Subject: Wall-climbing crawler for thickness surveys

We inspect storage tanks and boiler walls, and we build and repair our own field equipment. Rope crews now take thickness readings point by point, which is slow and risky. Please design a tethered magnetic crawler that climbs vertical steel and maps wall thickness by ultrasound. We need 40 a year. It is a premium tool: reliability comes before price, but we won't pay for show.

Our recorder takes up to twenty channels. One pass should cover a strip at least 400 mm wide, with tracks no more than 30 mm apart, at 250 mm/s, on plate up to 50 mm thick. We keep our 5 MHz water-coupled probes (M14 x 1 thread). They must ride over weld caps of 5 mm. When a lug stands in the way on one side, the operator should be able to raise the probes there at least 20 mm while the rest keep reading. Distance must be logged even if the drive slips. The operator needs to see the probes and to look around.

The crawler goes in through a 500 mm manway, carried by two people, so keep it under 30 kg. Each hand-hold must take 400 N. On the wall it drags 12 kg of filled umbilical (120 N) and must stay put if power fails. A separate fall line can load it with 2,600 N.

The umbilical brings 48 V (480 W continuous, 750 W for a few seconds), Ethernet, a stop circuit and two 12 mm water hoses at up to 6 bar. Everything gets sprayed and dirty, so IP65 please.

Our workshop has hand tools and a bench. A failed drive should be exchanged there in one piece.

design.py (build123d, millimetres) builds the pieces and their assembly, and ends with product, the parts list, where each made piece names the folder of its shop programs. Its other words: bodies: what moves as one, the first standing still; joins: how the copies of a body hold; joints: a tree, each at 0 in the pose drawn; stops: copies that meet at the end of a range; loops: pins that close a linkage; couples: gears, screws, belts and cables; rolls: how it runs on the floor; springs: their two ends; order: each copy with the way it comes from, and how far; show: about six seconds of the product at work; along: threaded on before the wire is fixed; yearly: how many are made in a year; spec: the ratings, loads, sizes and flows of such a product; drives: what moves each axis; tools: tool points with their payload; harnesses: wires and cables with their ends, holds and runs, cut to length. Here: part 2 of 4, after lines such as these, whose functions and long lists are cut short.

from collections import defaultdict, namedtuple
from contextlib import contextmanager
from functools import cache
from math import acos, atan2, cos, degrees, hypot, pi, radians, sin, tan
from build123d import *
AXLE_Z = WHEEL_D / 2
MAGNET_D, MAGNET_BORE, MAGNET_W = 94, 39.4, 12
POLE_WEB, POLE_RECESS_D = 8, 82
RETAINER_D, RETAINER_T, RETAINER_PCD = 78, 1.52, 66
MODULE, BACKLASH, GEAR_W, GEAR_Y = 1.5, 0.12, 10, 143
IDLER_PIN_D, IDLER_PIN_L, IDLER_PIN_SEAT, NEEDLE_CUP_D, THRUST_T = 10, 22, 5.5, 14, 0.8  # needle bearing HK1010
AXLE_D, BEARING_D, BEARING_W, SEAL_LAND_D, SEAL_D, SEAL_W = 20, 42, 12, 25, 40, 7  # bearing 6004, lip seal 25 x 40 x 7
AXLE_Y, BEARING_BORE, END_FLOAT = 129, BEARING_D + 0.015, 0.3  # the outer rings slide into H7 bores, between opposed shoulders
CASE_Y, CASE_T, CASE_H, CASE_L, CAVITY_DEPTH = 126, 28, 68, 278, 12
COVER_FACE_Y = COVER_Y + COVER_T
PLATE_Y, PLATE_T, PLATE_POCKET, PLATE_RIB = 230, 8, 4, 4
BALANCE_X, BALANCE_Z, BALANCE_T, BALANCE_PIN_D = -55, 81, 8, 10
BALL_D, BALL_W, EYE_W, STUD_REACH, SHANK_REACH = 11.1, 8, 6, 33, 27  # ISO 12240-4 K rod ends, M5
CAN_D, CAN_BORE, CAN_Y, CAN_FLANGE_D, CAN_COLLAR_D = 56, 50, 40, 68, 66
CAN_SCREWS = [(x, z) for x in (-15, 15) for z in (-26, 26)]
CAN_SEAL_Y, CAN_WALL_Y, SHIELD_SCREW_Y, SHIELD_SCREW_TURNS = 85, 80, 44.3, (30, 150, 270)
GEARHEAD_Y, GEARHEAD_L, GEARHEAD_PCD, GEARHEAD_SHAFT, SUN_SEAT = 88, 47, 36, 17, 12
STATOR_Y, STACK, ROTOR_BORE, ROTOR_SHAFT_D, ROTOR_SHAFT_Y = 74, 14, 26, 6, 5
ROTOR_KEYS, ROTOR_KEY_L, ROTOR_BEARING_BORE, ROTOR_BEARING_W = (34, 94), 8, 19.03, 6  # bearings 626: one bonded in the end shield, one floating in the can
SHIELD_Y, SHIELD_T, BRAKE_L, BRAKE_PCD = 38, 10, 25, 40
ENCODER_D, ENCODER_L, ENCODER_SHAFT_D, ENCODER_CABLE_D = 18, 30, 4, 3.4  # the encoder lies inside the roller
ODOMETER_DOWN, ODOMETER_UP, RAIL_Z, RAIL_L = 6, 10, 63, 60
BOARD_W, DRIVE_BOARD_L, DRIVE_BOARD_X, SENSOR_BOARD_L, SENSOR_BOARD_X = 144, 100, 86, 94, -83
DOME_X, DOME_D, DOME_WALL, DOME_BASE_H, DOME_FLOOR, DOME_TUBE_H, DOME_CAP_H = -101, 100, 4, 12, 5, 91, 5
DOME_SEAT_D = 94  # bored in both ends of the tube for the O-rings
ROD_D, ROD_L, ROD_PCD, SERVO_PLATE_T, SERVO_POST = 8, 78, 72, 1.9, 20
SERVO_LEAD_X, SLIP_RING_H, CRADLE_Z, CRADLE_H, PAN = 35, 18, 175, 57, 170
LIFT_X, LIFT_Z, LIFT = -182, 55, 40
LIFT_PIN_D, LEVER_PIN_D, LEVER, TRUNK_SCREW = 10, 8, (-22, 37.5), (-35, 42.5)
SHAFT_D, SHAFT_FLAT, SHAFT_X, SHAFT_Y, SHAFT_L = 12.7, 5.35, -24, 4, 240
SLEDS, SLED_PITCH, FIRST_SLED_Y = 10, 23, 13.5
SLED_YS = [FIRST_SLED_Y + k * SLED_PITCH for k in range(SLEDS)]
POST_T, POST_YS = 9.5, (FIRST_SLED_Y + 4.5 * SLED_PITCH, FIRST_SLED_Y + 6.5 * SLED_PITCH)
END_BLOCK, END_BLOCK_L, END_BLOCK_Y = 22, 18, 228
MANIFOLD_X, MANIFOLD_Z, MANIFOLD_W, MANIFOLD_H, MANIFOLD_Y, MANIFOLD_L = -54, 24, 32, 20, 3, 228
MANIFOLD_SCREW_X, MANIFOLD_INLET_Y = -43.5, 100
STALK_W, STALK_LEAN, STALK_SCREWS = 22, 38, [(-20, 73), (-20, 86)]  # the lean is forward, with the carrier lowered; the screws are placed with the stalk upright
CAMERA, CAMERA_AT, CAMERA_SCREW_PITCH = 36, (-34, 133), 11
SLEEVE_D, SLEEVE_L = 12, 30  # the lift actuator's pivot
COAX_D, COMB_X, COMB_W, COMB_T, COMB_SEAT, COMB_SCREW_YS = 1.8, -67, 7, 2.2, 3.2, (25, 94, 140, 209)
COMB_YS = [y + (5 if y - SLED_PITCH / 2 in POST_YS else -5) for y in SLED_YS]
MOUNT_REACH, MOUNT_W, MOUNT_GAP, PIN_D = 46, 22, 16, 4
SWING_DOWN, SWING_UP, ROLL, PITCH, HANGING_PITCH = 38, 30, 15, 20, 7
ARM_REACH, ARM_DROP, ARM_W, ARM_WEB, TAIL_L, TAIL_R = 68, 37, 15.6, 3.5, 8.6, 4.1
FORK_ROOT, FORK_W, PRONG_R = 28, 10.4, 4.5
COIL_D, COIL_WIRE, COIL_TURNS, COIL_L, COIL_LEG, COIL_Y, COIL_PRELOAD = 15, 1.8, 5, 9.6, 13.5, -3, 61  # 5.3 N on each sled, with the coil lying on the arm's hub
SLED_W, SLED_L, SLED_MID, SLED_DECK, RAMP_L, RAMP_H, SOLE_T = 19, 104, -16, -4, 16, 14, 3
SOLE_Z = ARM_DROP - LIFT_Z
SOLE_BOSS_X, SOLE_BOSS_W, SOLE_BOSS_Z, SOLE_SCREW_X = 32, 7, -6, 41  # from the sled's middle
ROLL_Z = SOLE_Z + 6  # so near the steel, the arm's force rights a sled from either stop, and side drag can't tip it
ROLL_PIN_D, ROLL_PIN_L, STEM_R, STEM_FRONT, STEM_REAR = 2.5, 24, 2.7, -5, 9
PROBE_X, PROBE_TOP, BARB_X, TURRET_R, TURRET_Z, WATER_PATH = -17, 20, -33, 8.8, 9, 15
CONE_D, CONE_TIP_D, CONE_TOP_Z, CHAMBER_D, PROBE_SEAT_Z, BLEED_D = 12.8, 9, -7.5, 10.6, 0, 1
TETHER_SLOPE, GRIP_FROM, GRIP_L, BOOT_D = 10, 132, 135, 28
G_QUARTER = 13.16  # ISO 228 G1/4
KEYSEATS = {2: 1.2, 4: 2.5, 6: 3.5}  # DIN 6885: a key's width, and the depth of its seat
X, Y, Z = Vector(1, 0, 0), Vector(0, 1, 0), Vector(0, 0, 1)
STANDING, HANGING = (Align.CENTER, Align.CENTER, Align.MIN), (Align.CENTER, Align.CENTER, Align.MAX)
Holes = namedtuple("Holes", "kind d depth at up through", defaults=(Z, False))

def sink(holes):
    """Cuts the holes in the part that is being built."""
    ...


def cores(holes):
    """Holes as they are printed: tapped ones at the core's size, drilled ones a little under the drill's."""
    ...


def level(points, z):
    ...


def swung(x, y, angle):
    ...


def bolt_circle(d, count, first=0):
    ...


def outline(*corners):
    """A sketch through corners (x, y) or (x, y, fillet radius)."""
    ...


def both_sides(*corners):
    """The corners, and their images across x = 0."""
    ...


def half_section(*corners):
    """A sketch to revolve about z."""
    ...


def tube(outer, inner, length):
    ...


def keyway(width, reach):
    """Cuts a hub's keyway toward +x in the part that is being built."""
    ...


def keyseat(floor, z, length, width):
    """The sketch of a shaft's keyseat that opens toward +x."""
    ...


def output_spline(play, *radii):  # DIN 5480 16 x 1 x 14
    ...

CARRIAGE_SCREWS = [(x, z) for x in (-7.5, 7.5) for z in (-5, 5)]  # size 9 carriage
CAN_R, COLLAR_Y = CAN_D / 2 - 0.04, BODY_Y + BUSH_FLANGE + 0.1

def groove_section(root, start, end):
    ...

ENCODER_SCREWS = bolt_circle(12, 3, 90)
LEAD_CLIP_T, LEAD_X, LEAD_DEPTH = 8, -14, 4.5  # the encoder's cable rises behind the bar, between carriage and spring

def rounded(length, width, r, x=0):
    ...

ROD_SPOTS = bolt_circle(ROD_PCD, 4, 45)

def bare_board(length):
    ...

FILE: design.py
def make_drive_board():
    return bare_board(DRIVE_BOARD_L)


def make_sensor_board():
    return bare_board(SENSOR_BOARD_L)


# ======== Clear cylinder
SPIGOT_R, SPIGOT_H, DOME_ROOM_R = DOME_SEAT_D / 2 - 0.15, 8, 43
SPIGOT_ROOT = DOME_SEAT_D / 2 - 1.55
DOME_CAP_FLOOR = DOME_BASE_H + DOME_TUBE_H + DOME_CAP_H - DOME_FLOOR - ROD_L - SERVO_PLATE_T - SERVO_POST


def end_cap_section(height, floor):
    return [(0, 0), (DOME_D / 2, 0, 1), (DOME_D / 2, height, 0.3), (SPIGOT_R, height), (SPIGOT_R, height + SPIGOT_H, 0.8), (DOME_ROOM_R, height + SPIGOT_H, 0.3), (DOME_ROOM_R, floor, 0.5), (0, floor)]


def end_cap_groove(height):
    return SPIGOT_ROOT, height + 2, height + 4.65


def end_cap(height, floor, holes):
    with BuildPart() as cap:
        revolve(half_section(*end_cap_section(height, floor)), Axis.Z)
        revolve(groove_section(*end_cap_groove(height)), Axis.Z, mode=Mode.SUBTRACT)
        sink(holes)
    return cap.part


SLIP_RING_SCREWS = bolt_circle(30, 3, 60)
DOME_BASE_HOLES = [Holes("drill", 4.5, DOME_FLOOR, level(ROD_SPOTS, 0), -Z, True), Holes("drill", 12, DOME_FLOOR, [(0, 0, 0), (SERVO_LEAD_X, 0, 0)], -Z, True),
                   Holes("tap", 3, DOME_FLOOR, level(SLIP_RING_SCREWS, 0), -Z, True)]
DOME_CAP_HOLES = [Holes(kind, d, depth, level([spot], 0), -Z, True) for spot in ROD_SPOTS for kind, d, depth in (("drill", 4.5, DOME_CAP_FLOOR), ("sink", 9, 4.5))]


def make_cylinder_base():
    return end_cap(DOME_BASE_H, DOME_FLOOR, DOME_BASE_HOLES)


def make_cylinder_cap():
    return end_cap(DOME_CAP_H, DOME_CAP_FLOOR, DOME_CAP_HOLES)


def tube_section():
    r, seat, bore, deep, top = DOME_D / 2, DOME_SEAT_D / 2, DOME_D / 2 - DOME_WALL, SPIGOT_H + 0.5, DOME_TUBE_H - END_FLOAT
    return [(seat, 0, 0.8), (r, 0), (r, top), (seat, top, 0.8), (seat, top - deep), (bore, top - deep - 1), (bore, deep + 1), (seat, deep)]


def make_clear_cylinder():
    with BuildPart() as cylinder:
        revolve(half_section(*tube_section()), Axis.Z)
    return cylinder.part


ROD_SECTION = [(0, 0), (ROD_D / 2, 0, 0.4), (ROD_D / 2, ROD_L, 0.4), (0, ROD_L)]
ROD_HOLES = [Holes("tap", 4, 10, [(0, 0, ROD_L)]), Holes("tap", 4, 10, [(0, 0, 0)], -Z)]


def make_tie_rod():
    with BuildPart() as rod:
        revolve(half_section(*ROD_SECTION), Axis.Z)
        sink(ROD_HOLES)
    return rod.part


SERVO_SCREWS = [(0, -21), (0, 21)]


def make_servo_plate():
    with BuildPart() as plate:
        with BuildSketch():
            Circle(DOME_ROOM_R + 1)
            Circle(5, mode=Mode.SUBTRACT)
            with Locations((SERVO_LEAD_X, 0)):
                Circle(6, mode=Mode.SUBTRACT)
            with Locations(*ROD_SPOTS):
                Circle(4.5 / 2, mode=Mode.SUBTRACT)
            with Locations(*SERVO_SCREWS):
                Circle(3.4 / 2, mode=Mode.SUBTRACT)
        extrude(amount=SERVO_PLATE_T)
    return plate.part


PAN_CAMERA_Z, PAN_CAMERA_X = 33, -11
CRADLE_HOLES = [Holes("tap", 3, 6, [(7.5, 0, CRADLE_H - 4)], X, True)]


def make_camera_cradle():
    with BuildPart() as cradle:
        for z, height in ((0, 5), (CRADLE_H - 8, 8)):
            extrude(Plane.XY.offset(z) * outline((PAN_CAMERA_X, -10), (7.5, -7, 5), (7.5, 7, 5), (PAN_CAMERA_X, 10)), height)
        with Locations((PAN_CAMERA_X + 2, 0, 0)):
            Box(4, 20, CRADLE_H, align=STANDING)
        for z, d, flat in ((0, 7.2, 3.1), (CRADLE_H - 8, 5.2, 2.1)):  # flatted seats for the slip ring and the servo's shaft
            with BuildSketch(Plane.XY.offset(z)):
                Circle(d / 2)
                with Locations((flat + 5, 0)):
                    Rectangle(10, 10, mode=Mode.SUBTRACT)
            extrude(amount=8, mode=Mode.SUBTRACT)
        sink([*cores(CRADLE_HOLES), Holes("drill", 3.4, 4, [(PAN_CAMERA_X, 0, PAN_CAMERA_Z + s * 10) for s in (-1, 1)], -X, True),
              Holes("drill", 11, 4, [(PAN_CAMERA_X, 0, PAN_CAMERA_Z)], -X, True)])
    return cradle.part


# ======== Payload carrier
SHAFT_BORE, POST_FOOT = SHAFT_D + 0.03, -13
POST_HOLES = [
    Holes("ream", LIFT_PIN_D, POST_T, [(0, 0, POST_T)], through=True),
    Holes("ream", LEVER_PIN_D, POST_T, level([LEVER], POST_T), through=True),
    Holes("ream", SHAFT_BORE, POST_T, [(SHAFT_X, 0, POST_T)], through=True),
    Holes("tap", 5, POST_T, level([TRUNK_SCREW, *[swung(*p, STALK_LEAN) for p in STALK_SCREWS]], POST_T), through=True),
    Holes("drill", 4.2, 7.5, [(SHAFT_X, POST_FOOT, POST_T / 2)], -Y, True),
    Holes("drill", 4.5, 8, [(MANIFOLD_SCREW_X, MANIFOLD_Z - MANIFOLD_H / 2 - 8, POST_T / 2)], -Y, True),
]


def make_post(holes=POST_HOLES):
    ledge, back = MANIFOLD_Z - MANIFOLD_H / 2, MANIFOLD_X + MANIFOLD_W / 2 + 3.5
    neck = swung(-27, 67, STALK_LEAN)
    with BuildPart() as post:
        extrude(outline((11, POST_FOOT, 10), (11, 10, 10), (-15, 48, 8), (*swung(-13, 71, STALK_LEAN), 7), (*swung(-13, 93, STALK_LEAN), 6), (*swung(-27, 93, STALK_LEAN), 6), (*neck, 4),
                        (back, neck[1], 3.3), (back, ledge, 3.3), (-49, ledge), (-49, ledge - 8), (SHAFT_X - 12, ledge - 8, 3.3), (SHAFT_X - 12, POST_FOOT, 6)), POST_T)
        sink(holes)
    return post.part


SHAFT_SECTION = [(0, 0), (SHAFT_D / 2, 0, 0.6), (SHAFT_D / 2, SHAFT_L, 0.6), (0, SHAFT_L)]
SHAFT_HOLES = [Holes("tap", 4, SHAFT_D - 0.5, [(-SHAFT_FLAT, 0, y - SHAFT_Y) for y in POST_YS], -X, True)]


def make_carrier_shaft():
    with BuildPart() as shaft:
        revolve(half_section(*SHAFT_SECTION), Axis.Z)
        with Locations((-SHAFT_FLAT - 5, 0, 0)):
            Box(10, SHAFT_D, SHAFT_L, align=STANDING, mode=Mode.SUBTRACT)
        sink(SHAFT_HOLES)
    return shaft.part


END_BLOCK_HOLES = [Holes("ream", SHAFT_BORE, END_BLOCK_L, [(0, 0, END_BLOCK_L)], through=True), Holes("tap", 5, 5.5, [(-END_BLOCK / 2, 0, END_BLOCK_L / 2)], -X, True)]


def make_end_block(holes=END_BLOCK_HOLES):
    with BuildPart() as block:
        extrude(rounded(END_BLOCK, END_BLOCK, 1.5), END_BLOCK_L)
        sink(holes)
    return block.part


GALLERY_X = -4
GALLERY_MOUTHS = [([(GALLERY_X, 0, 0)], -Z), ([(GALLERY_X, 0, MANIFOLD_L)], Z)]
MANIFOLD_HOLES = [
    *[Holes("drill", 11.8, MANIFOLD_L / 2 + 0.2, *mouth) for mouth in GALLERY_MOUTHS],
    *[Holes("tap", G_QUARTER, 7.5, *mouth) for mouth in GALLERY_MOUTHS],
    Holes("tap", 5, 7, [(-MANIFOLD_W / 2, 0, y - MANIFOLD_Y) for y in SLED_YS], -X, True),
    Holes("tap", G_QUARTER, 9, [(MANIFOLD_W / 2, 0, MANIFOLD_INLET_Y - MANIFOLD_Y)], X),
    Holes("drill", 11.8, 18, [(MANIFOLD_W / 2, 0, MANIFOLD_INLET_Y - MANIFOLD_Y)], X),
    Holes("tap", 4, MANIFOLD_H, [(MANIFOLD_SCREW_X - MANIFOLD_X, MANIFOLD_H / 2, y - MANIFOLD_Y) for y in POST_YS], Y, True),
    Holes("drill", 2.3, MANIFOLD_H, [(COMB_X - MANIFOLD_X, MANIFOLD_H / 2, y - MANIFOLD_Y) for y in COMB_SCREW_YS], Y, True),
]


def make_manifold():
    with BuildPart() as bar:
        Box(MANIFOLD_W, MANIFOLD_H, MANIFOLD_L, align=STANDING)
        sink(MANIFOLD_HOLES)
    return bar.part


def make_lead_comb():  # it keeps each probe lead over its own sled
    with BuildPart() as comb:
        with Locations((0, MANIFOLD_Y + MANIFOLD_L / 2)):
            Box(COMB_W, MANIFOLD_L, COMB_T, align=STANDING)
        with Locations(*[(0, y, COMB_T) for y in POST_YS]):  # room for posts and stalk
            Box(COMB_W, STALK_W + 1, 0.8, align=HANGING, mode=Mode.SUBTRACT)
        with BuildSketch(Plane.YZ):
            with Locations(*[(y, COMB_SEAT) for y in COMB_YS]):
                Rectangle(4.6, 4.6)
                Circle(COAX_D / 2, mode=Mode.SUBTRACT)
                Rectangle(1.3, 3, align=(Align.CENTER, Align.MIN), mode=Mode.SUBTRACT)
        extrude(amount=COMB_W / 2, both=True)
        with Locations(*[(0, y) for y in COMB_SCREW_YS]):
            Hole(3.4 / 2)
    return comb.part


CAMERA_SCREWS = [(CAMERA_AT[0] + 5, CAMERA_AT[1] + k * CAMERA_SCREW_PITCH) for k in (-1, 0, 1)]


def make_camera_stalk():
    x, top = CAMERA_AT[0], CAMERA_AT[1] + CAMERA / 2
    with BuildPart() as stalk:
        extrude(outline((x, top + 1), (x, top - CAMERA - 2), (x - 4, 104, 10), (x - 4, 79, 4), (-26, 65, 4), (-8, 65, 6), (-8, 104, 20), (-19, top + 1, 3)), STALK_W / 2, both=True)
        chamfer(stalk.faces().filter_by(Plane.XY).edges(), 1)
        with Locations((-20, 74, 0)):  # slot for the post
            Box(50, 40, POST_T + 0.2, mode=Mode.SUBTRACT)
        with Locations((x, CAMERA_AT[1], 0)):  # slot for the camera's rib
            Box(20, CAMERA - 3.6, 10.2, mode=Mode.SUBTRACT)
        with Locations(*STALK_SCREWS):
            Hole(5.5 / 2)
        with Locations(*CAMERA_SCREWS):
            Hole(3.4 / 2)
    return stalk.part


# ======== Probe arm. Side outlines lie in xz about each piece's own pivot.
MOUNT_FLOOR, MOUNT_ROOF = -TAIL_L * sin(radians(SWING_UP)) - TAIL_R, TAIL_L * sin(radians(SWING_DOWN)) + TAIL_R
PINCH_Z, PINCH_HALF, MOUNT_STOP_T = -15, 7, 4.3
MOUNT_HOLES = [Holes("drill", PIN_D + 0.2, MOUNT_W, [(-MOUNT_REACH, MOUNT_W / 2, 0)], Y, True)]


def make_sled_mount():
    x, low, high = -MOUNT_REACH, MOUNT_FLOOR - MOUNT_STOP_T, MOUNT_ROOF + MOUNT_STOP_T
    with BuildPart() as mount:
        with BuildSketch(Plane.XZ):  # clamp ring, beam and ears
            Circle(10.5)
            add(outline((0, -7), (0, 7), (x + 19, 9), (x + 19, -9)))
            with Locations((0, PINCH_Z + 2)):
                RectangleRounded(2 * PINCH_HALF, 14, 2)
        extrude(amount=6, both=True)
        extrude(Plane.XZ * outline((x + 19, low), (x + 19, high), (x - 7.5, high, 10), (x - 7.5, low, 10)), MOUNT_W / 2, both=True)
        extrude(Plane.XZ * outline((x - 10, low - 1), (x + 4, low - 1), (x + 4, MOUNT_FLOOR), (x + 16, MOUNT_FLOOR), (x + 16, MOUNT_ROOF), (x + 4, MOUNT_ROOF),
                                   (x + 4, high + 1), (x - 10, high + 1)), MOUNT_GAP / 2, both=True, mode=Mode.SUBTRACT)
        with BuildSketch(Plane.XZ):  # flatted bore and slit
            Circle(SHAFT_D / 2 + 0.1)
            with Locations((0, -SHAFT_FLAT - 5.1)):
                Rectangle(SHAFT_D, 10, mode=Mode.SUBTRACT)
            with Locations((0, PINCH_Z)):
                Rectangle(1.2, 20)
        extrude(amount=MOUNT_W, both=True, mode=Mode.SUBTRACT)
        sink([*MOUNT_HOLES, Holes("drill", 3.2, PINCH_HALF, [(PINCH_HALF, 0, PINCH_Z)], X, True), Holes("drill", 2.3, PINCH_HALF, [(-PINCH_HALF, 0, PINCH_Z)], -X, True)])
    return mount.part


def arm_spring(swing):
    r = COIL_D / 2
    with BuildPart() as spring:
        with BuildSketch(Plane.XZ.offset(COIL_WIRE / 2 - COIL_Y + 0.05)):
            Circle(r + COIL_WIRE / 2 + 0.05)
            Circle(r - COIL_WIRE / 2 - 0.05, mode=Mode.SUBTRACT)
        extrude(amount=-COIL_L - COIL_WIRE - 0.1)
        with Locations(Location((0, COIL_Y + COIL_L, -r), (0, 90, 0)), Rot(0, swing, 0) * Location((0, COIL_Y, -r), (0, -90, 0))):
            Cylinder(COIL_WIRE / 2, COIL_LEG, align=STANDING)
    return spring.part


def make_left_arm_spring():
    return arm_spring(-SWING_DOWN)


def make_right_arm_spring():
    return arm_spring(0)


ARM_HOLES = [Holes("ream", PIN_D, ARM_W, [(0, ARM_W / 2, 0), (-ARM_REACH, ARM_W / 2, -ARM_DROP)], Y, True)]


def make_arm(holes=ARM_HOLES, fork=FORK_W):
    root, h, knee, slant = -11, 11, ARM_DROP - ARM_REACH, PRONG_R / cos(radians(45))
    side = Plane.XZ.offset(ARM_W / 2)
    with BuildPart() as arm:
        with BuildSketch(side):  # beam, with the notch for the spring's leg; hub
            add(outline((root, -h), (root, h), (knee + 6 - slant, 6, 8), (-ARM_REACH - slant / 2, slant / 2 - ARM_DROP), (slant / 2 - ARM_REACH, -ARM_DROP - slant / 2),
                        (knee - 5 + slant, -5, 7), (root - 7, -h, 3)))
            with Locations((root, MOUNT_FLOOR + 2.15)):
                SlotCenterToCenter(6, 4.3, mode=Mode.SUBTRACT)
            with Locations((-ARM_REACH, -ARM_DROP)):
                Circle(PRONG_R)
            Circle(5.5)
        extrude(amount=-ARM_W)
        with BuildSketch(side):  # web, with the tail that meets the mount's roof and floor
            add(outline((root, -h), (TAIL_L, -TAIL_R), (TAIL_L, TAIL_R), (root, h), (root - 6, 0), (root - 6, 1 - h)))
            with Locations((TAIL_L, 0)):
                Circle(TAIL_R)
        extrude(amount=-ARM_WEB)
        if fork:
            with Locations((-FORK_ROOT - ARM_REACH, 0, 0)):
                Box(2 * ARM_REACH, fork, 3 * ARM_DROP, mode=Mode.SUBTRACT)
        sink(holes)
    return arm.part


GIMBAL_FRONT, GIMBAL_REAR = -7, 11
GIMBAL_HOLES = [Holes("drill", PIN_D + 0.2, FORK_W - 0.4, [(0, FORK_W / 2 - 0.2, 0)], Y, True)]


def make_gimbal():  # it pitches in the arm's fork, and the sled rolls on its stem
    upper, lower = [swung(t, PRONG_R, 45 + PITCH) for t in (4, 8)], [swung(t, -PRONG_R, 45 - PITCH) for t in (5, 9)]
    with BuildPart() as gimbal:
        extrude(Plane.XZ * outline((GIMBAL_FRONT, SLED_DECK), (GIMBAL_REAR, SLED_DECK), (GIMBAL_REAR, 0), (4, 5.5, 4), (GIMBAL_FRONT, 5.5)), FORK_W / 2 - 0.2, both=True)
        for shoulder in (outline((GIMBAL_FRONT, 3), (-5, 3), *upper, (GIMBAL_FRONT, upper[1][1], 2)),
                         outline((lower[0][0], SLED_DECK), *lower, (GIMBAL_REAR, lower[1][1]), (GIMBAL_REAR, SLED_DECK))):  # stops for the prongs
            extrude(Plane.XZ * shoulder, ARM_W / 2, both=True)
        with BuildSketch(Plane.YZ.offset(STEM_FRONT)):  # stem
            with Locations((0, (ROLL_Z + SLED_DECK) / 2)):
                SlotCenterToCenter(SLED_DECK - ROLL_Z, 2 * STEM_R, rotation=90)
        extrude(amount=STEM_REAR - STEM_FRONT)
        sink([*GIMBAL_HOLES, Holes("drill", ROLL_PIN_D + 0.2, STEM_REAR - STEM_FRONT, [(STEM_REAR, 0, ROLL_Z)], X, True)])
    return gimbal.part


SOLE_TOP, SOLE_TIP, HEEL = SOLE_Z + SOLE_T, SOLE_Z + RAMP_H, SLED_L / 2 - RAMP_L
SOLE_SCREWS = [(SLED_MID + s * SOLE_SCREW_X, 0) for s in (-1, 1)]
SOLE_HOLES = [Holes("drill", CONE_TIP_D + 0.1, SOLE_T, [(PROBE_X, 0, SOLE_Z)], -Z, True), Holes("drill", 1.7, 5.1, level(SOLE_SCREWS, SOLE_BOSS_Z))]


def sled_side(*corners):
    """A side outline that is alike at both ends of the sled."""
    return Plane.XZ * Pos(SLED_MID, 0) * outline(*both_sides(*corners))


def on_ramp(z, play=0):
    """The point of a ramp's upper face at that height."""
    return HEEL + 1 - play + (z - SOLE_TOP) * RAMP_L / RAMP_H, z


def make_sole(holes=SOLE_HOLES):
    ramp = [(HEEL, SOLE_Z, 6), (SLED_L / 2, SOLE_TIP), on_ramp(SOLE_TIP + 2.2)]
    with BuildPart() as sole:
        extrude(sled_side(*ramp, (*on_ramp(SOLE_TOP), 5)), SLED_W / 2, both=True)
        extrude(sled_side(*ramp, (*on_ramp(SOLE_BOSS_Z), 2.1), (SOLE_BOSS_X, SOLE_BOSS_Z), (SOLE_BOSS_X, SOLE_TOP, 2.1)), SOLE_BOSS_W / 2, both=True)  # bosses
        sink(holes)
    return sole.part


PROBE_FACE_Z, ROLL_PIN_MOUTH = SOLE_Z + WATER_PATH, SLED_MID + SOLE_BOSS_X - 0.2
PROBE_RELIEF = Holes("flat", 14.2, 3, [(PROBE_X, 0, PROBE_SEAT_Z)], -Z)  # the tap runs out in it, and the O-ring spreads in it
SLED_TOP_TAPS = [Holes("tap", 14, TURRET_Z - PROBE_SEAT_Z - PROBE_RELIEF.depth, [(PROBE_X, 0, TURRET_Z)]), Holes("tap", 5, 7.5, [(BARB_X, 0, 0)])]
ROLL_PIN_HOLE = Holes("drill", ROLL_PIN_D, ROLL_PIN_L, [(ROLL_PIN_MOUTH, 0, ROLL_Z)], X)  # the sole's rear boss shuts the pin in
BLEED_HOLE = Holes("drill", BLEED_D, 4, [(PROBE_X + TURRET_R, 0, PROBE_FACE_Z + 1.5)], X, True)  # air leaves from above the probe's face


def make_sled_top():
    end, saddle, play = on_ramp(SLED_DECK - 1, 0.4), ROLL_Z + 4.8, 0.2
    leaning = lambda z: (STEM_R / cos(radians(ROLL)) + (z - ROLL_Z) * tan(radians(ROLL)), z)  # the stem's side at a roll stop
    waist = leaning(ROLL_Z + 1.2)
    inlet, jet = Vector(BARB_X, 0, -8.5), Vector(PROBE_X - 4, 0, PROBE_FACE_Z - 1.2)
    with BuildPart() as top:
        extrude(sled_side((*on_ramp(SOLE_TOP, 0.4), 5), end, (end[0], SLED_DECK)), SLED_W / 2, both=True)
        with Locations((PROBE_X, 0, SLED_DECK)):
            Cylinder(TURRET_R, TURRET_Z - SLED_DECK, align=STANDING)
        with BuildSketch():
            with Locations(((BARB_X + PROBE_X) / 2, 0)):
                SlotCenterToCenter(PROBE_X - BARB_X, 11)
        extrude(amount=SLED_DECK)
        extrude(Plane.XZ * outline((GIMBAL_FRONT - 0.7, 0), (GIMBAL_FRONT - 0.7, saddle, 1), (GIMBAL_REAR + 2, saddle, 1), (GIMBAL_REAR + 2, 0)), SLED_W, both=True, mode=Mode.SUBTRACT)
        extrude(Plane.YZ.offset(STEM_FRONT - play) * outline(*both_sides((waist[0], SOLE_Z), waist, leaning(SLED_DECK))), STEM_REAR - STEM_FRONT + 2 * play, mode=Mode.SUBTRACT)
        for s in (-1, 1):  # pockets for the sole's bosses
            corners = ((SLED_L, SOLE_BOSS_Z), (SOLE_BOSS_X - play, SOLE_BOSS_Z), (SOLE_BOSS_X - play, SOLE_TOP + 1.5), (SOLE_BOSS_X - 2, SOLE_TOP), (SLED_L, SOLE_TOP))
            extrude(Plane.XZ * outline(*[(SLED_MID + s * x, z) for x, z in corners]), SOLE_BOSS_W / 2 + play, both=True, mode=Mode.SUBTRACT)
        sink([*cores([*SLED_TOP_TAPS, BLEED_HOLE]), ROLL_PIN_HOLE, PROBE_RELIEF, Holes("drill", 2.5, 2, level(SOLE_SCREWS, SLED_DECK), through=True),
              Holes("flat", CONE_D + play, CONE_TOP_Z - SOLE_TOP, [(PROBE_X, 0, SOLE_TOP)], -Z), Holes("flat", CHAMBER_D, PROBE_SEAT_Z - CONE_TOP_Z, [(PROBE_X, 0, PROBE_SEAT_Z)]),
              Holes("flat", 2.5, (jet - inlet).length, [jet], (jet - inlet).normalized())])  # the water way rises, and sweeps the probe's face
    return top.part


CONE_SECTION = [(2.75, SOLE_Z + 0.3), (CONE_TIP_D / 2, SOLE_Z + 0.3, 0.3), (CONE_TIP_D / 2, SOLE_TOP), (CONE_D / 2, SOLE_TOP, 0.3), (CONE_D / 2, CONE_TOP_Z, 0.3),
                (CHAMBER_D / 2 - 0.3, CONE_TOP_Z), (2.75, SOLE_TOP)]


def make_water_cone():
    with BuildPart() as cone:
        revolve(half_section(*CONE_SECTION), Axis.Z)
    return cone.part


# ======== Bought parts
HEADS = {"ISO4762": {2.5: (4.5, 2.5, 2), 3: (5.5, 3, 2.5), 4: (7, 4, 3), 5: (8.5, 5, 4), 6: (10, 6, 5)},  # thread: head diameter, height, key
         "ISO7380": {3: (5.7, 1.65, 2), 4: (7.6, 2.2, 2.5), 5: (9.5, 2.75, 3), 6: (10.5, 3.3, 4)},
         "ISO10642": {3: (6.72, 0, 2), 4: (8.96, 0, 2.5)}, "ISO4026": {3: (3, 0, 1.5), 5: (5, 0, 2.5)}}


def hexagon(across, z=0):
    with BuildSketch(Plane.XY.offset(z)) as sketch:
        RegularPolygon(across / 2, 6, major_radius=False)
    return sketch.sketch


def turned(*corners):
    with BuildPart() as part:
        revolve(half_section(*corners), Axis.Z)
    return part.part


def make_screw(standard, d, length):
    head, height, key = HEADS[standard][d]
    r = head / 2
    crown = {"ISO4762": [(d / 2, 0), (r, 0), (r, height, 0.3)], "ISO10642": [(d / 2, d / 2 - r), (r, 0)], "ISO4026": [(r, 0)],
             "ISO7380": [(d / 2, 0), (r, 0), (r, 0.15 * height), (0.88 * r, 0.45 * height), (0.47 * r, height)]}[standard]
    with BuildPart() as screw:
        revolve(half_section((0, -length), (d / 2, -length, 0.1 * d), *crown, (0, height)), Axis.Z)
        extrude(hexagon(key, height), -0.4 * d, mode=Mode.SUBTRACT)
    return screw.part


def make_tapping_screw(d, length):
    r, height = {2.2: (2.1, 1.8), 2.9: (2.75, 2.4)}[d]
    with BuildPart() as screw:
        revolve(half_section((0, -length), (0.3, -length), (d / 2, 0.8 * d - length), (d / 2, 0), (r, 0), (r, 0.6 * height), (0.65 * r, height), (0, height)), Axis.Z)
        with Locations(Location((0, 0, height)), Location((0, 0, height), (0, 0, 90))):
            Box(d, d / 4, height, mode=Mode.SUBTRACT)
    return screw.part


def make_shoulder_screw(d, length, thread, thread_l, head, height):
    with BuildPart() as screw:
        revolve(half_section((0, -thread_l), (thread / 2, -thread_l, 0.4), (thread / 2, 0), (d / 2 - 0.01, 0), (d / 2 - 0.01, length), (head / 2, length), (head / 2, length + height, 0.4), (0, length + height)), Axis.Z)
        extrude(hexagon(d / 2, length + height), -2, mode=Mode.SUBTRACT)
    return screw.part


def make_pin(d, length):
    return turned((0, 0), (d / 2, 0, 0.1 * d), (d / 2, length, 0.1 * d), (0, length))


def make_spring_pin(length):  # ISO 8752, as it sits in its hole
    with BuildPart() as pin:
        revolve(half_section((1.2, 0), (PIN_D / 2, 0, 0.4), (PIN_D / 2, length, 0.4), (1.2, length)), Axis.Z)
        keyway(0.5, PIN_D)
    return pin.part


CLEVIS_GRIP = POST_YS[1] - POST_YS[0] + POST_T + 0.2
CLEVIS_PINS = {LEVER_PIN_D: (14, 3, 6, 0.7), LIFT_PIN_D: (18, 4, 8, 1)}  # ISO 2341 head: diameter, height; DIN 6799 clip: groove, thickness


def make_clevis_pin(d):
    head, height, groove, clip = CLEVIS_PINS[d]
    r, near, far = d / 2 - 0.02, -CLEVIS_GRIP, -CLEVIS_GRIP - clip - 0.05
    return turned((0, far - 1.8), (r, far - 1.8, 0.6), (r, far), (groove / 2, far), (groove / 2, near), (r, near), (r, 0), (head / 2, 0), (head / 2, height, 1), (0, height))


def make_e_clip(groove, thickness):
    with BuildPart() as clip:
        add(tube(2 * groove, groove, thickness))
        keyway(0.87 * groove, groove)
    return clip.part


def make_lock_nut(d):  # ISO 10511
    across, flats, height = {3: (5.5, 2.4, 4), 5: (8, 4.7, 6.2), 6: (10, 5.2, 7)}[d]
    with BuildPart() as nut:
        extrude(hexagon(across), flats)
        Cylinder(0.47 * across, height, align=STANDING)
        Hole(d / 2)
    return nut.part


def make_thin_nut():  # ISO 4035 M5
    with BuildPart() as nut:
        extrude(hexagon(8), 2.5)
        Hole(2.5)
    return nut.part


def make_square_key(width, length):  # DIN 6885 B
    with BuildPart() as key:
        Box(width, width, length, align=(Align.MIN, Align.CENTER, Align.CENTER))
        chamfer(key.edges(), 0.25)
    return key.part


def make_spring_anchor():  # DIN 1469
    return turned((0, 0), (1.51, 0, 0.3), (1.51, 8.5), (1, 8.5), (1, 9.5), (1.5, 9.5), (1.5, 12, 0.3), (0, 12))


def make_key(width, length):
    with BuildPart() as key:
        extrude(keyseat(0, 0, length, width), width)
    return key.part


def make_balance_bush():
    bore = BALANCE_PIN_D / 2 + 0.02
    return turned((bore, 0, 0.3), (9, 0), (9, 1), (6.01, 1), (6.01, 9, 0.4), (bore, 9))


def make_rod_end_ball():  # its bore is along y
    with BuildPart() as ball:
        Sphere(BALL_D / 2, rotation=(90, 0, 0))
        Box(BALL_D + 1, BALL_W, BALL_D + 1, mode=Mode.INTERSECT)
        Cylinder(2.5, BALL_D, rotation=(90, 0, 0), mode=Mode.SUBTRACT)
    return ball.part


def make_male_rod_end():
    with BuildPart() as eye:
        Cylinder(9, EYE_W, rotation=(90, 0, 0))
        revolve(half_section((0, -7), (2.5, -7), (2.5, -STUD_REACH, 0.5), (0, -STUD_REACH)), Axis.Z)
        Sphere(BALL_D / 2 + 0.02, rotation=(90, 0, 0), mode=Mode.SUBTRACT)
    return eye.part


def make_female_rod_end():
    with BuildPart() as eye:
        Cylinder(8, EYE_W, rotation=(90, 0, 0))
        revolve(half_section((0, -7), (2.8, -7), (4.4, -14), (4.4, -SHANK_REACH), (0, -SHANK_REACH)), Axis.Z)
        extrude(hexagon(9, -SHANK_REACH), 4)
        Sphere(BALL_D / 2 + 0.02, rotation=(90, 0, 0), mode=Mode.SUBTRACT)
        sink([Holes("flat", 5, 11, [(0, 0, -SHANK_REACH)], -Z)])
    return eye.part


def make_rock_pad():
    return turned((0, -3), (5, -3), (5, 0), (0, 0))


def make_insert():
    return turned((2.5, -10), (3, -10), (3, 0), (2.5, 0))


def make_o_ring(bore, thick):
    with BuildPart() as ring:
        Torus((bore + thick) / 2, thick / 2)
    return ring.part


def make_inner_ring(bore, shoulder, width):
    return turned((bore / 2, 0, 0.3), (shoulder / 2, 0), (shoulder / 2, width), (bore / 2, width, 0.3))


def make_outer_ring(shoulder, outer, width):
    r, land = shoulder / 2 + 0.05, 0.42 * outer
    return turned((r, 0.3), (land, 0.3), (land, 0), (outer / 2, 0, 0.4), (outer / 2, width, 0.4), (land, width), (land, width - 0.3), (r, width - 0.3))


def make_needle_cup():
    r, lip = NEEDLE_CUP_D / 2, IDLER_PIN_D / 2 + 0.5
    return turned((lip, 0), (r, 0, 0.3), (r, GEAR_W, 0.3), (lip, GEAR_W), (lip, GEAR_W - 0.9), (r - 0.5, GEAR_W - 0.9), (r - 0.5, 0.9), (lip, 0.9))


def make_needles():
    bore, r = IDLER_PIN_D / 2, NEEDLE_CUP_D / 2 - 0.52
    return turned((bore, 1), (r, 1), (r, GEAR_W - 1), (bore, GEAR_W - 1))


def make_ring_magnet():
    return turned((MAGNET_BORE / 2, 0, 1), (MAGNET_D / 2, 0, 0.5), (MAGNET_D / 2, MAGNET_W, 0.5), (MAGNET_BORE / 2, MAGNET_W, 1))


def make_lip_seal():  # the dust lip is at z = 0
    r, outer = SEAL_LAND_D / 2, SEAL_D / 2
    return turned((r, 0), (outer, 0, 0.5), (outer, SEAL_W, 0.5), (outer - 2, SEAL_W), (outer - 2, 2), (r + 2.2, 2), (r + 2.2, 6.6), (r + 1.6, 6.6), (r, 5), (r + 1.4, 2), (r, 0.4))


def make_gearhead_case():
    with BuildPart() as case:
        revolve(half_section((8, 0, 1), (CAN_BORE / 2 - 0.015, 0, 0.5), (CAN_BORE / 2 - 0.015, GEARHEAD_L, 0.5), (12.5, GEARHEAD_L), (12.5, GEARHEAD_L + 3), (GEARHEAD_SHAFT / 2 + 0.05, GEARHEAD_L + 3),
                             (GEARHEAD_SHAFT / 2 + 0.05, 33.1), (20, 33.1), (20, 6), (8, 6)), Axis.Z)
        sink([Holes("flat", 4, 9, level(bolt_circle(GEARHEAD_PCD, 4), GEARHEAD_L))])
    return case.part


def make_gearhead_sun():  # the gearhead's motor pinion, which comes loose with it
    with BuildPart() as sun:
        revolve(half_section((ROTOR_SHAFT_D / 2, 0, 0.4), (6.4, 0), (6.4, 18.9, 1), (0, 18.9), (0, SUN_SEAT), (ROTOR_SHAFT_D / 2, SUN_SEAT)), Axis.Z)
        with Locations((2, 0, 0)):
            Box(4, 2, SUN_SEAT, align=STANDING, mode=Mode.SUBTRACT)
    return sun.part


def make_gearhead_output():
    seat = GEAR_Y - GEARHEAD_Y
    with BuildPart() as carrier:
        revolve(half_section((0, 19), (19, 19), (19, 33), (GEARHEAD_SHAFT / 2, 33), (GEARHEAD_SHAFT / 2, seat), (0, seat)), Axis.Z)
        extrude(Plane.XY.offset(seat) * outline(*output_spline(0, 6.8, 7.4, 7.9)), GEAR_W)
        with Locations(*level(bolt_circle(26, 3), 19)):
            Cylinder(6.5, 5, align=HANGING)
    return carrier.part


def stator_slots():
    with BuildSketch() as slots:
        with PolarLocations(20.8, 18):
            Rectangle(2.2, 3.6)
    return slots.sketch


def make_stator():
    with BuildPart() as stack:
        revolve(half_section((17.5, 0), (CAN_BORE / 2 - 0.02, 0, 0.3), (CAN_BORE / 2 - 0.02, STACK), (17.5, STACK)), Axis.Z)
        extrude(stator_slots(), STACK, mode=Mode.SUBTRACT)
    return stack.part


def make_windings():
    with BuildPart() as windings:
        extrude(stator_slots(), STACK)
        for z in (-4, STACK):
            revolve(half_section((18.8, z, 0.8), (23.4, z, 0.8), (23.4, z + 4, 0.8), (18.8, z + 4, 0.8)), Axis.Z)
        with Locations((0, -19.5, STACK + 3)):  # Hall sensors
            Box(10, 3.4, 8, align=STANDING)
    return windings.part

def make_rotor():
    with BuildPart() as rotor:
        revolve(half_section((ROTOR_BORE / 2, -2, 0.4), (16.9, -2), (16.9, STACK + 2), (ROTOR_BORE / 2, STACK + 2)), Axis.Z)
        with PolarLocations(16.9, 20):
            Box(4, 0.5, 3 * STACK, mode=Mode.SUBTRACT)
    return rotor.part


KIT_SCREWS = [(0, -12), (0, 12)]


def make_brake_coil():
    with BuildPart() as coil:
        revolve(half_section((6.5, 4.05), (23, 4.05), (23, 6.5), (22, 6.5), (22, 6.8), (23, 6.8), (23, BRAKE_L, 0.5), (6.5, BRAKE_L)), Axis.Z)
        with Locations(*bolt_circle(BRAKE_PCD, 3)):
            Cylinder(2.5, 5, align=STANDING)
            Hole(1.6)
        sink([Holes("flat", 2.5, 5, level(KIT_SCREWS, BRAKE_L))])
    return coil.part


def make_brake_disc():
    with BuildPart() as disc:
        revolve(half_section((ROTOR_SHAFT_D / 2, 0.05), (17, 0.05), (17, 4), (5.25, 4), (5.25, 8), (ROTOR_SHAFT_D / 2, 8)), Axis.Z)
        keyway(2, 4)
    return disc.part


def make_motor_encoder():
    with BuildPart() as housing:
        revolve(half_section((9.3, 0), (15, 0), (15, 8, 0.5), (3.5, 8), (3.5, 6.5), (9.3, 6.5)), Axis.Z)
        with Locations(*KIT_SCREWS):
            Hole(1.4)
    return housing.part


def make_encoder_disc():
    bore = ROTOR_SHAFT_D / 2
    return turned((bore, 0.5), (5, 0.5), (5, 5.5), (9, 5.5), (9, 6.2), (bore, 6.2))


def rail_section(play):
    w, waist = 4.5 + play, 3.7 + play
    return Plane.XZ * outline(*both_sides((w, 0), (w, 2.9), (waist, 3.8), (waist, 4.4), (w, 5.2), (w, 6.5 + play)))


def make_rail():
    with BuildPart() as rail:
        extrude(rail_section(0), RAIL_L / 2, both=True)
        with Locations(*[(0, 20 * k, 6.5) for k in (-1, 0, 1)]):
            CounterBoreHole(1.75, 3, 3.5)
    return rail.part


def make_carriage():
    with BuildPart() as carriage:
        with Locations((0, 0, 2)):
            Box(20, 18.9, 8, align=STANDING)
            Box(19.4, 28.9, 7.6, align=STANDING)
        extrude(rail_section(0.05), 20, both=True, mode=Mode.SUBTRACT)
        sink([Holes("flat", 3, 3.2, level(CARRIAGE_SCREWS, 10))])
    return carriage.part


GLAND_WAY = (X + Y).normalized()
GLAND = GLAND_WAY * (ENCODER_D / 2 + 4) + Z * LEAD_DEPTH


def make_odometer_encoder():
    r, bore, race = ENCODER_D / 2, ENCODER_SHAFT_D / 2 + 0.02, ENCODER_L - 12
    with BuildPart() as body:
        revolve(half_section((0, 0), (r, 0, 0.5), (r, ENCODER_L, 1), (bore, ENCODER_L), (bore, race), (4.5, race), (4.5, race - 3.2), (0, race - 3.2)), Axis.Z)
        with Locations(Plane(GLAND, z_dir=GLAND_WAY)):
            Cylinder(2.8, 5, align=HANGING)
        sink([Holes("flat", 2.5, 5.5, level(ENCODER_SCREWS, 0), -Z)])
    return body.part


def make_odometer_shaft():
    r, race, end = ENCODER_SHAFT_D / 2 - 0.01, ENCODER_L - 12.1, ENCODER_L + 13
    with BuildPart() as shaft:
        revolve(half_section((0, race - 3), (4.3, race - 3), (4.3, race), (r, race), (r, end, 0.4), (0, end)), Axis.Z)
        with Locations((-3.5, 0, ENCODER_L + 2)):
            Box(4, 6, 20, align=STANDING, mode=Mode.SUBTRACT)
    return shaft.part


def make_ring_pin():
    with BuildPart() as pin:
        revolve(half_section((0, -PLATE_T - 6), (3, -PLATE_T - 6, 0.8), (3, 0), (5, 0), (5, 2), (3, 2), (3, 8, 0.8), (0, 8)), Axis.Z)
        with Locations((0, 2.3, -PLATE_T - 1.05)):
            Sphere(1.25)
        with Locations((0, -11, 5)):
            Torus(11.75, 0.75)
    return pin.part


ROD_EYE = 110  # the actuator rod's length behind its eye


def make_actuator():
    with BuildPart() as case:
        with BuildSketch(Plane.XZ):
            with Locations((-10, 8)):
                RectangleRounded(38, 38, 6)
        extrude(amount=SLEEVE_L / 2 - 0.2, both=True)
        with BuildSketch(Plane.YZ):
            RectangleRounded(16, 16, 4)
        extrude(amount=-114)
        with Locations(Location((0, 0, 17), (0, -90, 0))):
            Cylinder(9.5, 72, align=STANDING)
        sink([Holes("drill", SLEEVE_D + 0.1, 40, [(0, 20, 0)], Y, True), Holes("flat", 9.1, 106, [(-114, 0, 0)], -X)])
    return case.part


def make_actuator_rod():
    with BuildPart() as rod:
        with Locations(Rot(0, 90, 0)):
            Cylinder(4.5, ROD_EYE, align=STANDING)
        Cylinder(7, 10, rotation=(90, 0, 0))
        Cylinder(LEVER_PIN_D / 2 + 0.03, 12, rotation=(90, 0, 0), mode=Mode.SUBTRACT)
    return rod.part


CLIP_REACH, CLIP_T, MODULE_CABLE_D, TRUNK_D = 12.5, 1.6, 8, 8


def make_p_clip(d, hole):
    r = d / 2 + 2.3
    with BuildPart() as clip:
        with BuildSketch(Plane.YZ):
            with Locations((CLIP_REACH, r)):
                Circle(r)
            add(outline((-6, 0), (CLIP_REACH, 0), (CLIP_REACH, CLIP_T), (-6, CLIP_T)))
            with Locations((CLIP_REACH, r)):
                Circle(d / 2, mode=Mode.SUBTRACT)
        extrude(amount=6, both=True)
        Hole(hole / 2)
    return clip.part


def make_stalk_camera():
    with BuildPart() as camera:
        with Locations((-CAMERA / 2, 0, 0)):
            Box(CAMERA, CAMERA, CAMERA)
        chamfer(camera.edges(), 1.2)
        with BuildSketch(Plane.YZ.offset(3 - CAMERA)):  # the bezel's seam
            Rectangle(CAMERA, CAMERA)
            RectangleRounded(CAMERA - 1, CAMERA - 1, 3, mode=Mode.SUBTRACT)
        extrude(amount=0.6, mode=Mode.SUBTRACT)
        with Locations((4.5, 0, 0)):
            Box(9, CAMERA - 4, 10)
        with Locations((-CAMERA / 2, 0, CAMERA / 2)):
            Box(26, 26, 0.8, mode=Mode.SUBTRACT)
        with Locations((-10, 0, -CAMERA / 2)):
            Cylinder(4.5, 6, align=HANGING)
        sink([Holes("drill", 3, 10, [(x - CAMERA_AT[0], y - CAMERA_AT[1], 5) for x, y in CAMERA_SCREWS], through=True),
              Holes("flat", 26, 1.5, [(-CAMERA, 0, 0)], -X), Holes("flat", 12, 3, [(-CAMERA, 0, 0)], -X)])
    return camera.part


PROBE_THREAD = 5.5


def make_probe():
    with BuildPart() as probe:
        shoulder = PROBE_SEAT_Z + 1.2
        revolve(half_section((0, PROBE_FACE_Z), (5, PROBE_FACE_Z), (5, shoulder), (6.4, shoulder), (6.4, TURRET_Z - PROBE_THREAD), (7, TURRET_Z - PROBE_THREAD), (7, TURRET_Z + 1), (2.5, TURRET_Z + 1), (2.5, PROBE_TOP), (0, PROBE_TOP)), Axis.Z)
        extrude(hexagon(15, TURRET_Z), 3.5)
    return probe.part


BARB_H, BARB_THREAD = 9, 6


def make_barb():
    with BuildPart() as barb:
        revolve(half_section((0, -BARB_THREAD), (2.5, -BARB_THREAD), (2.5, 1), (2, 1), (2, BARB_H), (0, BARB_H)), Axis.Z)
        extrude(hexagon(7), 3)
        Hole(1)
    return barb.part


def make_push_in_fitting(hose, across, height):
    r = across / 2 - 0.5
    with BuildPart() as fitting:
        revolve(half_section((0, -7), (G_QUARTER / 2, -7, 0.6), (G_QUARTER / 2, 0), (r, 0), (r, height - 3, 0.6), (r - 2, height - 3), (r - 2, height - 1.5), (r, height - 1.5), (r, height), (0, height)), Axis.Z)
        extrude(hexagon(across), 5.5)
        Hole(min(hose / 2 - 1.5, 3))
    return fitting.part


ELBOW_H, ELBOW_REACH = 15.5, 23.5


def make_push_in_elbow():
    with BuildPart() as elbow:
        revolve(half_section((0, -7), (G_QUARTER / 2, -7, 0.6), (G_QUARTER / 2, 0), (6.5, 0), (6.5, ELBOW_H), (0, ELBOW_H)), Axis.Z)
        extrude(hexagon(16), 5.5)
        with Locations(Location((-7.5, 0, ELBOW_H), (0, 90, 0))):
            Cylinder(7.5, ELBOW_REACH + 7.5, align=STANDING)
        sink([Holes("flat", 5.6, ELBOW_H + 7, [(0, 0, -7)], -Z), Holes("flat", 6, ELBOW_REACH + 3, [(ELBOW_REACH, 0, ELBOW_H)], X)])
    return elbow.part


def make_screw_plug():
    with BuildPart() as plug:
        revolve(half_section((0, -5), (G_QUARTER / 2, -5, 0.7), (G_QUARTER / 2, 0), (0, 0)), Axis.Z)
        extrude(hexagon(6), -3.5, mode=Mode.SUBTRACT)
    return plug.part


def make_eye_bolt(d, shank, inner, outer):  # DIN 580
    with BuildPart() as eye:
        revolve(half_section((0, -shank), (d / 2, -shank, 0.8), (d / 2, 0), (inner / 2, 0), (inner / 2, 0.3 * d), (0.55 * d, 0.8 * d), (0, 0.8 * d)), Axis.Z)
        with Locations(Location((0, 0, outer / 2 + 0.1), (90, 0, 0))):
            Torus((outer + inner) / 4, (outer - inner) / 4)
    return eye.part


SHACKLE_PIN, SHACKLE_BOW, SHACKLE_R = 8.5, 32, 11  # along the tether from the eye's middle


def make_shackle():
    with BuildPart() as bow:
        with BuildLine() as path:
            Line((SHACKLE_PIN, -SHACKLE_R), (SHACKLE_BOW, -SHACKLE_R))
            CenterArc((SHACKLE_BOW, 0), SHACKLE_R, -90, 180)
            Line((SHACKLE_BOW, SHACKLE_R), (SHACKLE_PIN, SHACKLE_R))
        with BuildSketch(Plane((SHACKLE_PIN, -SHACKLE_R, 0), z_dir=X)):
            Circle(3.5)
        sweep(path=path.wire())
        with Locations(*[Location((SHACKLE_PIN, s * SHACKLE_R, 0), (90, 0, 0)) for s in (-1, 1)]):
            Cylinder(7.5, 8)
            Cylinder(4, 8, mode=Mode.SUBTRACT)
    return bow.part


def make_shackle_pin():
    with BuildPart() as pin:
        revolve(half_section((0, -2 * SHACKLE_R - 8), (4, -2 * SHACKLE_R - 8, 0.6), (4, 0), (6, 0), (6, 2), (0, 2)), Axis.Z)
        Box(9, 3, 9, align=STANDING)
    return pin.part


def make_mesh_grip():
    """A lattice of crossing wires along z, and the wire-rope eye that leads forward to the shackle."""
    r, meshes, rows = BOOT_D / 2, 5, 10
    step, crown = (GRIP_L - 4) / rows, SHACKLE_BOW + SHACKLE_R - GRIP_FROM
    with BuildPart() as grip:
        add(tube(BOOT_D + 2, BOOT_D, GRIP_L))
        for row in range(1, rows):
            with BuildSketch(*[Plane((*swung(r - 4, 0, a), 2 + row * step), x_dir=Z, z_dir=swung(1, 0, a)) for a in range(180 // meshes * (row % 2), 360, 360 // meshes)]):
                Polygon((step - 1.6, 0), (0, 7.4), (1.6 - step, 0), (0, -7.4), align=None)
            extrude(amount=6, mode=Mode.SUBTRACT)
        with BuildLine(Plane.XZ) as rope:
            FilletPolyline((r + 1.7, 6), (r + 1.7, -25), (5.2, crown + 20), (5.2, crown - 5), (-5.2, crown - 5), (-5.2, crown + 20), (-r - 1.7, -25), (-r - 1.7, 6), radius=5)
        with BuildSketch(Plane((r + 1.7, 0, 6))):
            Circle(1.5)
        sweep(path=rope.line)
    return grip.part


def make_umbilical_boot():
    return turned((0, 0), (BOOT_D / 2, 0), (BOOT_D / 2, GRIP_L, 2), (0, GRIP_L))


CAP_AT, LANYARD_D = (40, 30, 0), 2.4  # from the data plug's neck


def make_dust_cap():
    return turned((0, 6), (7.4, 6), (7.4, -2), (14, -2, 1), (14, 10, 3), (3, 10), (3, 14), (LANYARD_D / 2, 14), (LANYARD_D / 2, 9), (0, 9))


def make_lanyard():
    x, y, _ = CAP_AT
    r = 7 + LANYARD_D / 2
    with BuildPart() as lanyard:
        with BuildLine() as path:
            Line((x + 9, y, 0), (x + 15, y, 0))
            Spline((x + 15, y, 0), (x + 26, y, 8), (x + 41, y + 2, 24), (x + 54, y + 2, 6), (x + 42, y - 6, -12), (x + 8, y - 15, -12), (0, 0.6 * r, -0.8 * r), tangents=(X, (-1, -0.5, 0.5)))
        with BuildSketch(Plane((x + 9, y, 0), z_dir=X)):
            Circle(LANYARD_D / 2)
        sweep(path=path.wire())
        with Locations(Location((-2.5, 0, 0), (0, 90, 0))):
            add(tube(2 * r + 4, 14, 5))
            Cylinder(7, 30, mode=Mode.SUBTRACT)
    return lanyard.part


SOCKET_FACE, SOCKET_TAIL = 4, 11


def make_socket():  # M12 panel socket with an M16 x 1.5 body
    with BuildPart() as socket:
        revolve(half_section((0, -SOCKET_TAIL), (8, -SOCKET_TAIL, 0.7), (8, 0), (0, 0)), Axis.Z)
        extrude(hexagon(18), SOCKET_FACE)
        sink([Holes("flat", 12, 8, [(0, 0, SOCKET_FACE)])])
    return socket.part


PLUG_L, PLUG_BEND, PLUG_ARM = 38, 15, 26


def make_straight_plug():
    return turned((0, -7), (6, -7, 0.5), (6, 0), (7.5, 0, 0.5), (7.5, 11, 0.5), (6, 11), (6, 12), (7, 12), (7, 26), (5, PLUG_L), (0, PLUG_L))


def make_elbow_plug():
    with BuildPart() as plug:
        revolve(half_section((0, -7), (6, -7, 0.5), (6, 0), (7.5, 0, 0.5), (7.5, 7, 0.5), (6.5, 7), (6.5, PLUG_BEND + 7, 1), (0, PLUG_BEND + 7)), Axis.Z)
        with Locations(Location((0, 0, PLUG_BEND), (0, 90, 0))):
            Cone(5.8, 4.4, PLUG_ARM, align=STANDING)
    return plug.part


COAX_BARREL = 8


def make_coax_socket():  # M23 x 1 coupling on an M20 x 1.5 body
    top = SOCKET_FACE + COAX_BARREL
    with BuildPart() as socket:
        revolve(half_section((0, -SOCKET_TAIL), (10, -SOCKET_TAIL, 0.7), (10, 0), (11.5, 0), (11.5, top, 0.5), (0, top)), Axis.Z)
        extrude(hexagon(25), SOCKET_FACE)
        sink([Holes("flat", 2.6, COAX_BARREL, level(bolt_circle(14, SLEDS - 2) + bolt_circle(5, 2), top))])
    return socket.part


def make_coax_plug():  # the ten leads are potted into its moulding
    with BuildPart() as plug:
        revolve(half_section((0, COAX_BARREL), (11.5, COAX_BARREL), (11.5, 0.5), (13, 0.5, 0.5), (13, COAX_BARREL + 1, 0.5), (10.5, COAX_BARREL + 1), (10.5, PLUG_BEND + 8, 2), (0, PLUG_BEND + 8)), Axis.Z)
        with Locations(Location((0, 0, PLUG_BEND), (0, 90, 0))):
            Cone(5.9, 5, PLUG_ARM, align=STANDING)
    return plug.part


def make_lamp():
    return turned((0, -SOCKET_TAIL), (8, -SOCKET_TAIL, 0.7), (8, 0), (13, 0), (13, 14, 1), (10.5, 14), (10.5, 9), (0, 9))


def make_lamp_lens():
    return turned((0, 9), (10.5, 9), (10.5, 13.5), (6, 15), (0, 15.5))


SERVO_H = 17


def make_pan_servo():
    with BuildPart() as servo:
        revolve(half_section((2.53, 0), (16, 0), (16, SERVO_H, 1), (0, SERVO_H), (0, 6.1), (6.2, 6.1), (6.2, 2.9), (2.53, 2.9)), Axis.Z)
        with Locations(*[(x, 0.9 * y) for x, y in SERVO_SCREWS]):
            Box(8, 12, 5, align=STANDING)
        with Locations(*SERVO_SCREWS):
            Hole(1.5)
    return servo.part


def make_pan_servo_shaft():
    with BuildPart() as shaft:
        revolve(half_section((0, -11.5), (2.5, -11.5, 0.3), (2.5, 3), (6, 3), (6, 6), (0, 6)), Axis.Z)
        with Locations((4, 0, -2)):
            Box(4, 6, 12, align=HANGING, mode=Mode.SUBTRACT)
    return shaft.part


def make_slip_ring():
    with BuildPart() as stator:
        revolve(half_section((0, 0), (19, 0), (19, 2.5), (11, 2.5), (11, SLIP_RING_H, 0.8), (3.53, SLIP_RING_H), (3.53, 15.1), (6.2, 15.1), (6.2, 2.9), (0, 2.9)), Axis.Z)
        with Locations(*SLIP_RING_SCREWS):
            Hole(1.7)
    return stator.part


def make_slip_ring_rotor():
    with BuildPart() as rotor:
        revolve(half_section((0, 3), (6, 3), (6, 15), (3.5, 15), (3.5, SLIP_RING_H + 6), (0, SLIP_RING_H + 6)), Axis.Z)
        with Locations((5, 0, SLIP_RING_H + 0.5)):
            Box(4, 8, 8, align=STANDING, mode=Mode.SUBTRACT)
    return rotor.part


def make_pan_camera():
    with BuildPart() as camera:
        extrude(rounded(26, 20, 2), 8)
        revolve(half_section((0, 8), (6, 8), (6, 13), (7, 13), (7, 18), (5, 18), (0, 17)), Axis.Z)
        sink([Holes("flat", 3, 6, [(-10, 0, 0), (10, 0, 0)], -Z)])
    return camera.part


def make_servo_post():
    with BuildPart() as post:
        extrude(hexagon(7), SERVO_POST)
        Cylinder(2, 8, align=HANGING)
        sink([Holes("flat", 4, 9, [(0, 0, SERVO_POST)])])
    return post.part


# ======== Where each copy sits, what it moves with, and the order of assembly
AT, BODIES, JOINS, OPEN = defaultdict(list), defaultdict(list, body=[]), [], [[]]
JOINTS, STOPS, LOOPS, COUPLES, SPRINGS, DRIVES, ROLLING = [], [], [], [], [], [], []
SIDES = {"left": -1, "right": 1}
LIFTED = {"left": LIFT, "right": 0}
FLIP, TO_REAR, TO_FRONT, TO_LEFT, TO_RIGHT = Rot(0, 180, 0), Rot(0, 90, 0), Rot(0, -90, 0), Rot(90, 0, 0), Rot(-90, 0, 0)


def point(frame, *local):
    return [round(v, 3) for v in (frame * Pos(*local)).position]


def heading(frame, local):
    return [round(v, 6) for v in (frame * Pos(local)).position - frame.position]


def side(s, x, y, z):
    """A frame on the left (-1) or right (1) side, with z outward and y up."""
    return Pos(x, s * y, z) * Rot(0, 0, 90 + 90 * s) * TO_LEFT


def fit(name, places, body="body", way=Z, travel=40, **joins):
    """Fits copies in one step. way: where they come from, in their own frame; None: together with the last ones. joins: kind=copy."""
    several = isinstance(places, list)
    copies = []
    for place in places if several else [places]:
        AT[name].append(place)
        copies.append(f"{name}-{len(AT[name])}")
        JOINS.extend([copies[-1], other, kind] for kind, other in joins.items())
    BODIES[body] += copies
    if way is None:
        OPEN[-1][-1]["put"] += copies
    else:
        OPEN[-1].append({"put": list(copies), **({"from": heading(place, way), "travel": travel} if OPEN[-1] else {})})
    return copies if several else copies[0]


def screws(name, frame, spots=((0, 0),), body="body"):
    return fit(name, [frame * Pos(*spot) for spot in spots], body, travel=float(name.split("x")[-1]) + 5)


def bearing(number, place, inner_body, outer_body, way, **on_shaft):
    fit(f"Bearing {number} inner ring", place, inner_body, way, 50, **on_shaft)
    return fit(f"Bearing {number} outer ring", place, outer_body, None)


@contextmanager
def group(name, way, travel):
    """What is fitted inside is built aside, and then comes from that way."""
    OPEN.append([])
    yield
    steps = OPEN.pop()
    OPEN[-1] += [{"group": name, "steps": steps}, {"put": ["@" + name], "from": list(way), "travel": travel}]


def joint(name, on, moves, frame, axis=Y, kind="hinge", **more):
    JOINTS.append({"name": name, "type": kind, "on": on, "moves": moves, "at": point(frame), "axis": list(axis), **more})


def stops(name, *ends):
    STOPS.extend({"joint": name, "at": at, "between": pair} for at, *pair in ends)


def fit_motor(hand):
    """The motor is whole before it meets the gearhead: its rotor runs in two bearings and carries the sun, which finds the planets as an axle is turned."""
    s, module, rotor = SIDES[hand], f"{hand} module", f"{hand} rotor"
    at = lambda y: side(s, 0, y, AXLE_Z)
    fit("Gearhead O-ring", at(CASE_Y - 0.6), module, -Z, 45)
    with group(f"{hand} motor", Y * -s, 80):
        can = fit("Motor can", at(CAN_Y), module)
        stator = fit("Motor stator", at(STATOR_Y) * FLIP, module, travel=50, glue=can)
        fit("Motor windings", at(STATOR_Y) * FLIP, module, None)
        with group(f"{hand} rotor set", Y * -s, 75):
            shaft = fit("Rotor shaft", at(ROTOR_SHAFT_Y), rotor)
            magnets = fit("Motor rotor", at(STATOR_Y) * FLIP, rotor, travel=80, glue=shaft)
            bearing(626, at(CAN_WALL_Y), rotor, module, Z, glue=shaft)
            ring = bearing(626, at(SHIELD_Y + SHIELD_T - ROTOR_BEARING_W), rotor, module, -Z, glue=shaft)
            fit("Key 2x2x8", [at(y) * Pos(ROTOR_SHAFT_D / 2 - KEYSEATS[2], 0) for y in ROTOR_KEYS], rotor, X, 10, press=shaft)
            sun = fit("Gearhead sun", at(GEARHEAD_Y), rotor, glue=shaft)
            fit("End shield", at(SHIELD_Y), module, -Z, 50, glue=ring)
        for turn in SHIELD_SCREW_TURNS:
            screws("Countersunk screw M3x8", at(SHIELD_SCREW_Y) * Rot(0, 0, turn) * Pos(CAN_R - 0.29, 0) * TO_REAR, body=module)
        fit("Brake disc", at(SHIELD_Y) * Rot(180, 0, 0), rotor)
        fit("Brake coil", at(SHIELD_Y) * FLIP, module, None)
        back = at(SHIELD_Y - BRAKE_L) * FLIP
        screws("Cap screw M3x30", back, bolt_circle(BRAKE_PCD, 3), module)
        fit("Motor encoder disc", back, rotor, glue=shaft)
        fit("Motor encoder", back, module, None)
        screws("Cap screw M2.5x12", back * Pos(0, 0, 8), KIT_SCREWS, module)
        fit("Can O-ring", at(CAN_SEAL_Y), module, -Z, 90)
    screws("Cap screw M4x45", at(COVER_FACE_Y), CAN_SCREWS, module)
    joint(rotor, module, rotor, at(STATOR_Y))
    DRIVES.append({"joint": f"{hand} front wheel", "by": [stator, magnets], "rated": 24, "peak": 40, "speed": 290, "brake": True})  # both wheels of a side share this torque
    return sun


def fit_wheel(name, centre):
    """The ring is stacked between its poles unmagnetised, and the finished wheel is magnetised whole."""
    with group(f"{name} set", heading(centre, Z), 70):
        fit("Wheel hub", centre, name)
        faces = [turn * Pos(0, 0, MAGNET_W / 2) for turn in (centre * FLIP, centre)]
        inner = fit("Wheel end piece", faces[0], name)
        magnet = fit("Ring magnet", faces[0] * FLIP, name, magnet=inner)
        outer = fit("Wheel end piece", faces[1], name, magnet=magnet)
        for face in faces:
            fit("Wheel retainer", face * Pos(0, 0, POLE_WEB), name)
            screws("Button screw M4x8", face * Pos(0, 0, POLE_WEB + RETAINER_T), bolt_circle(RETAINER_PCD, 3, 90), name)
    ROLLING.append([name, inner, outer])
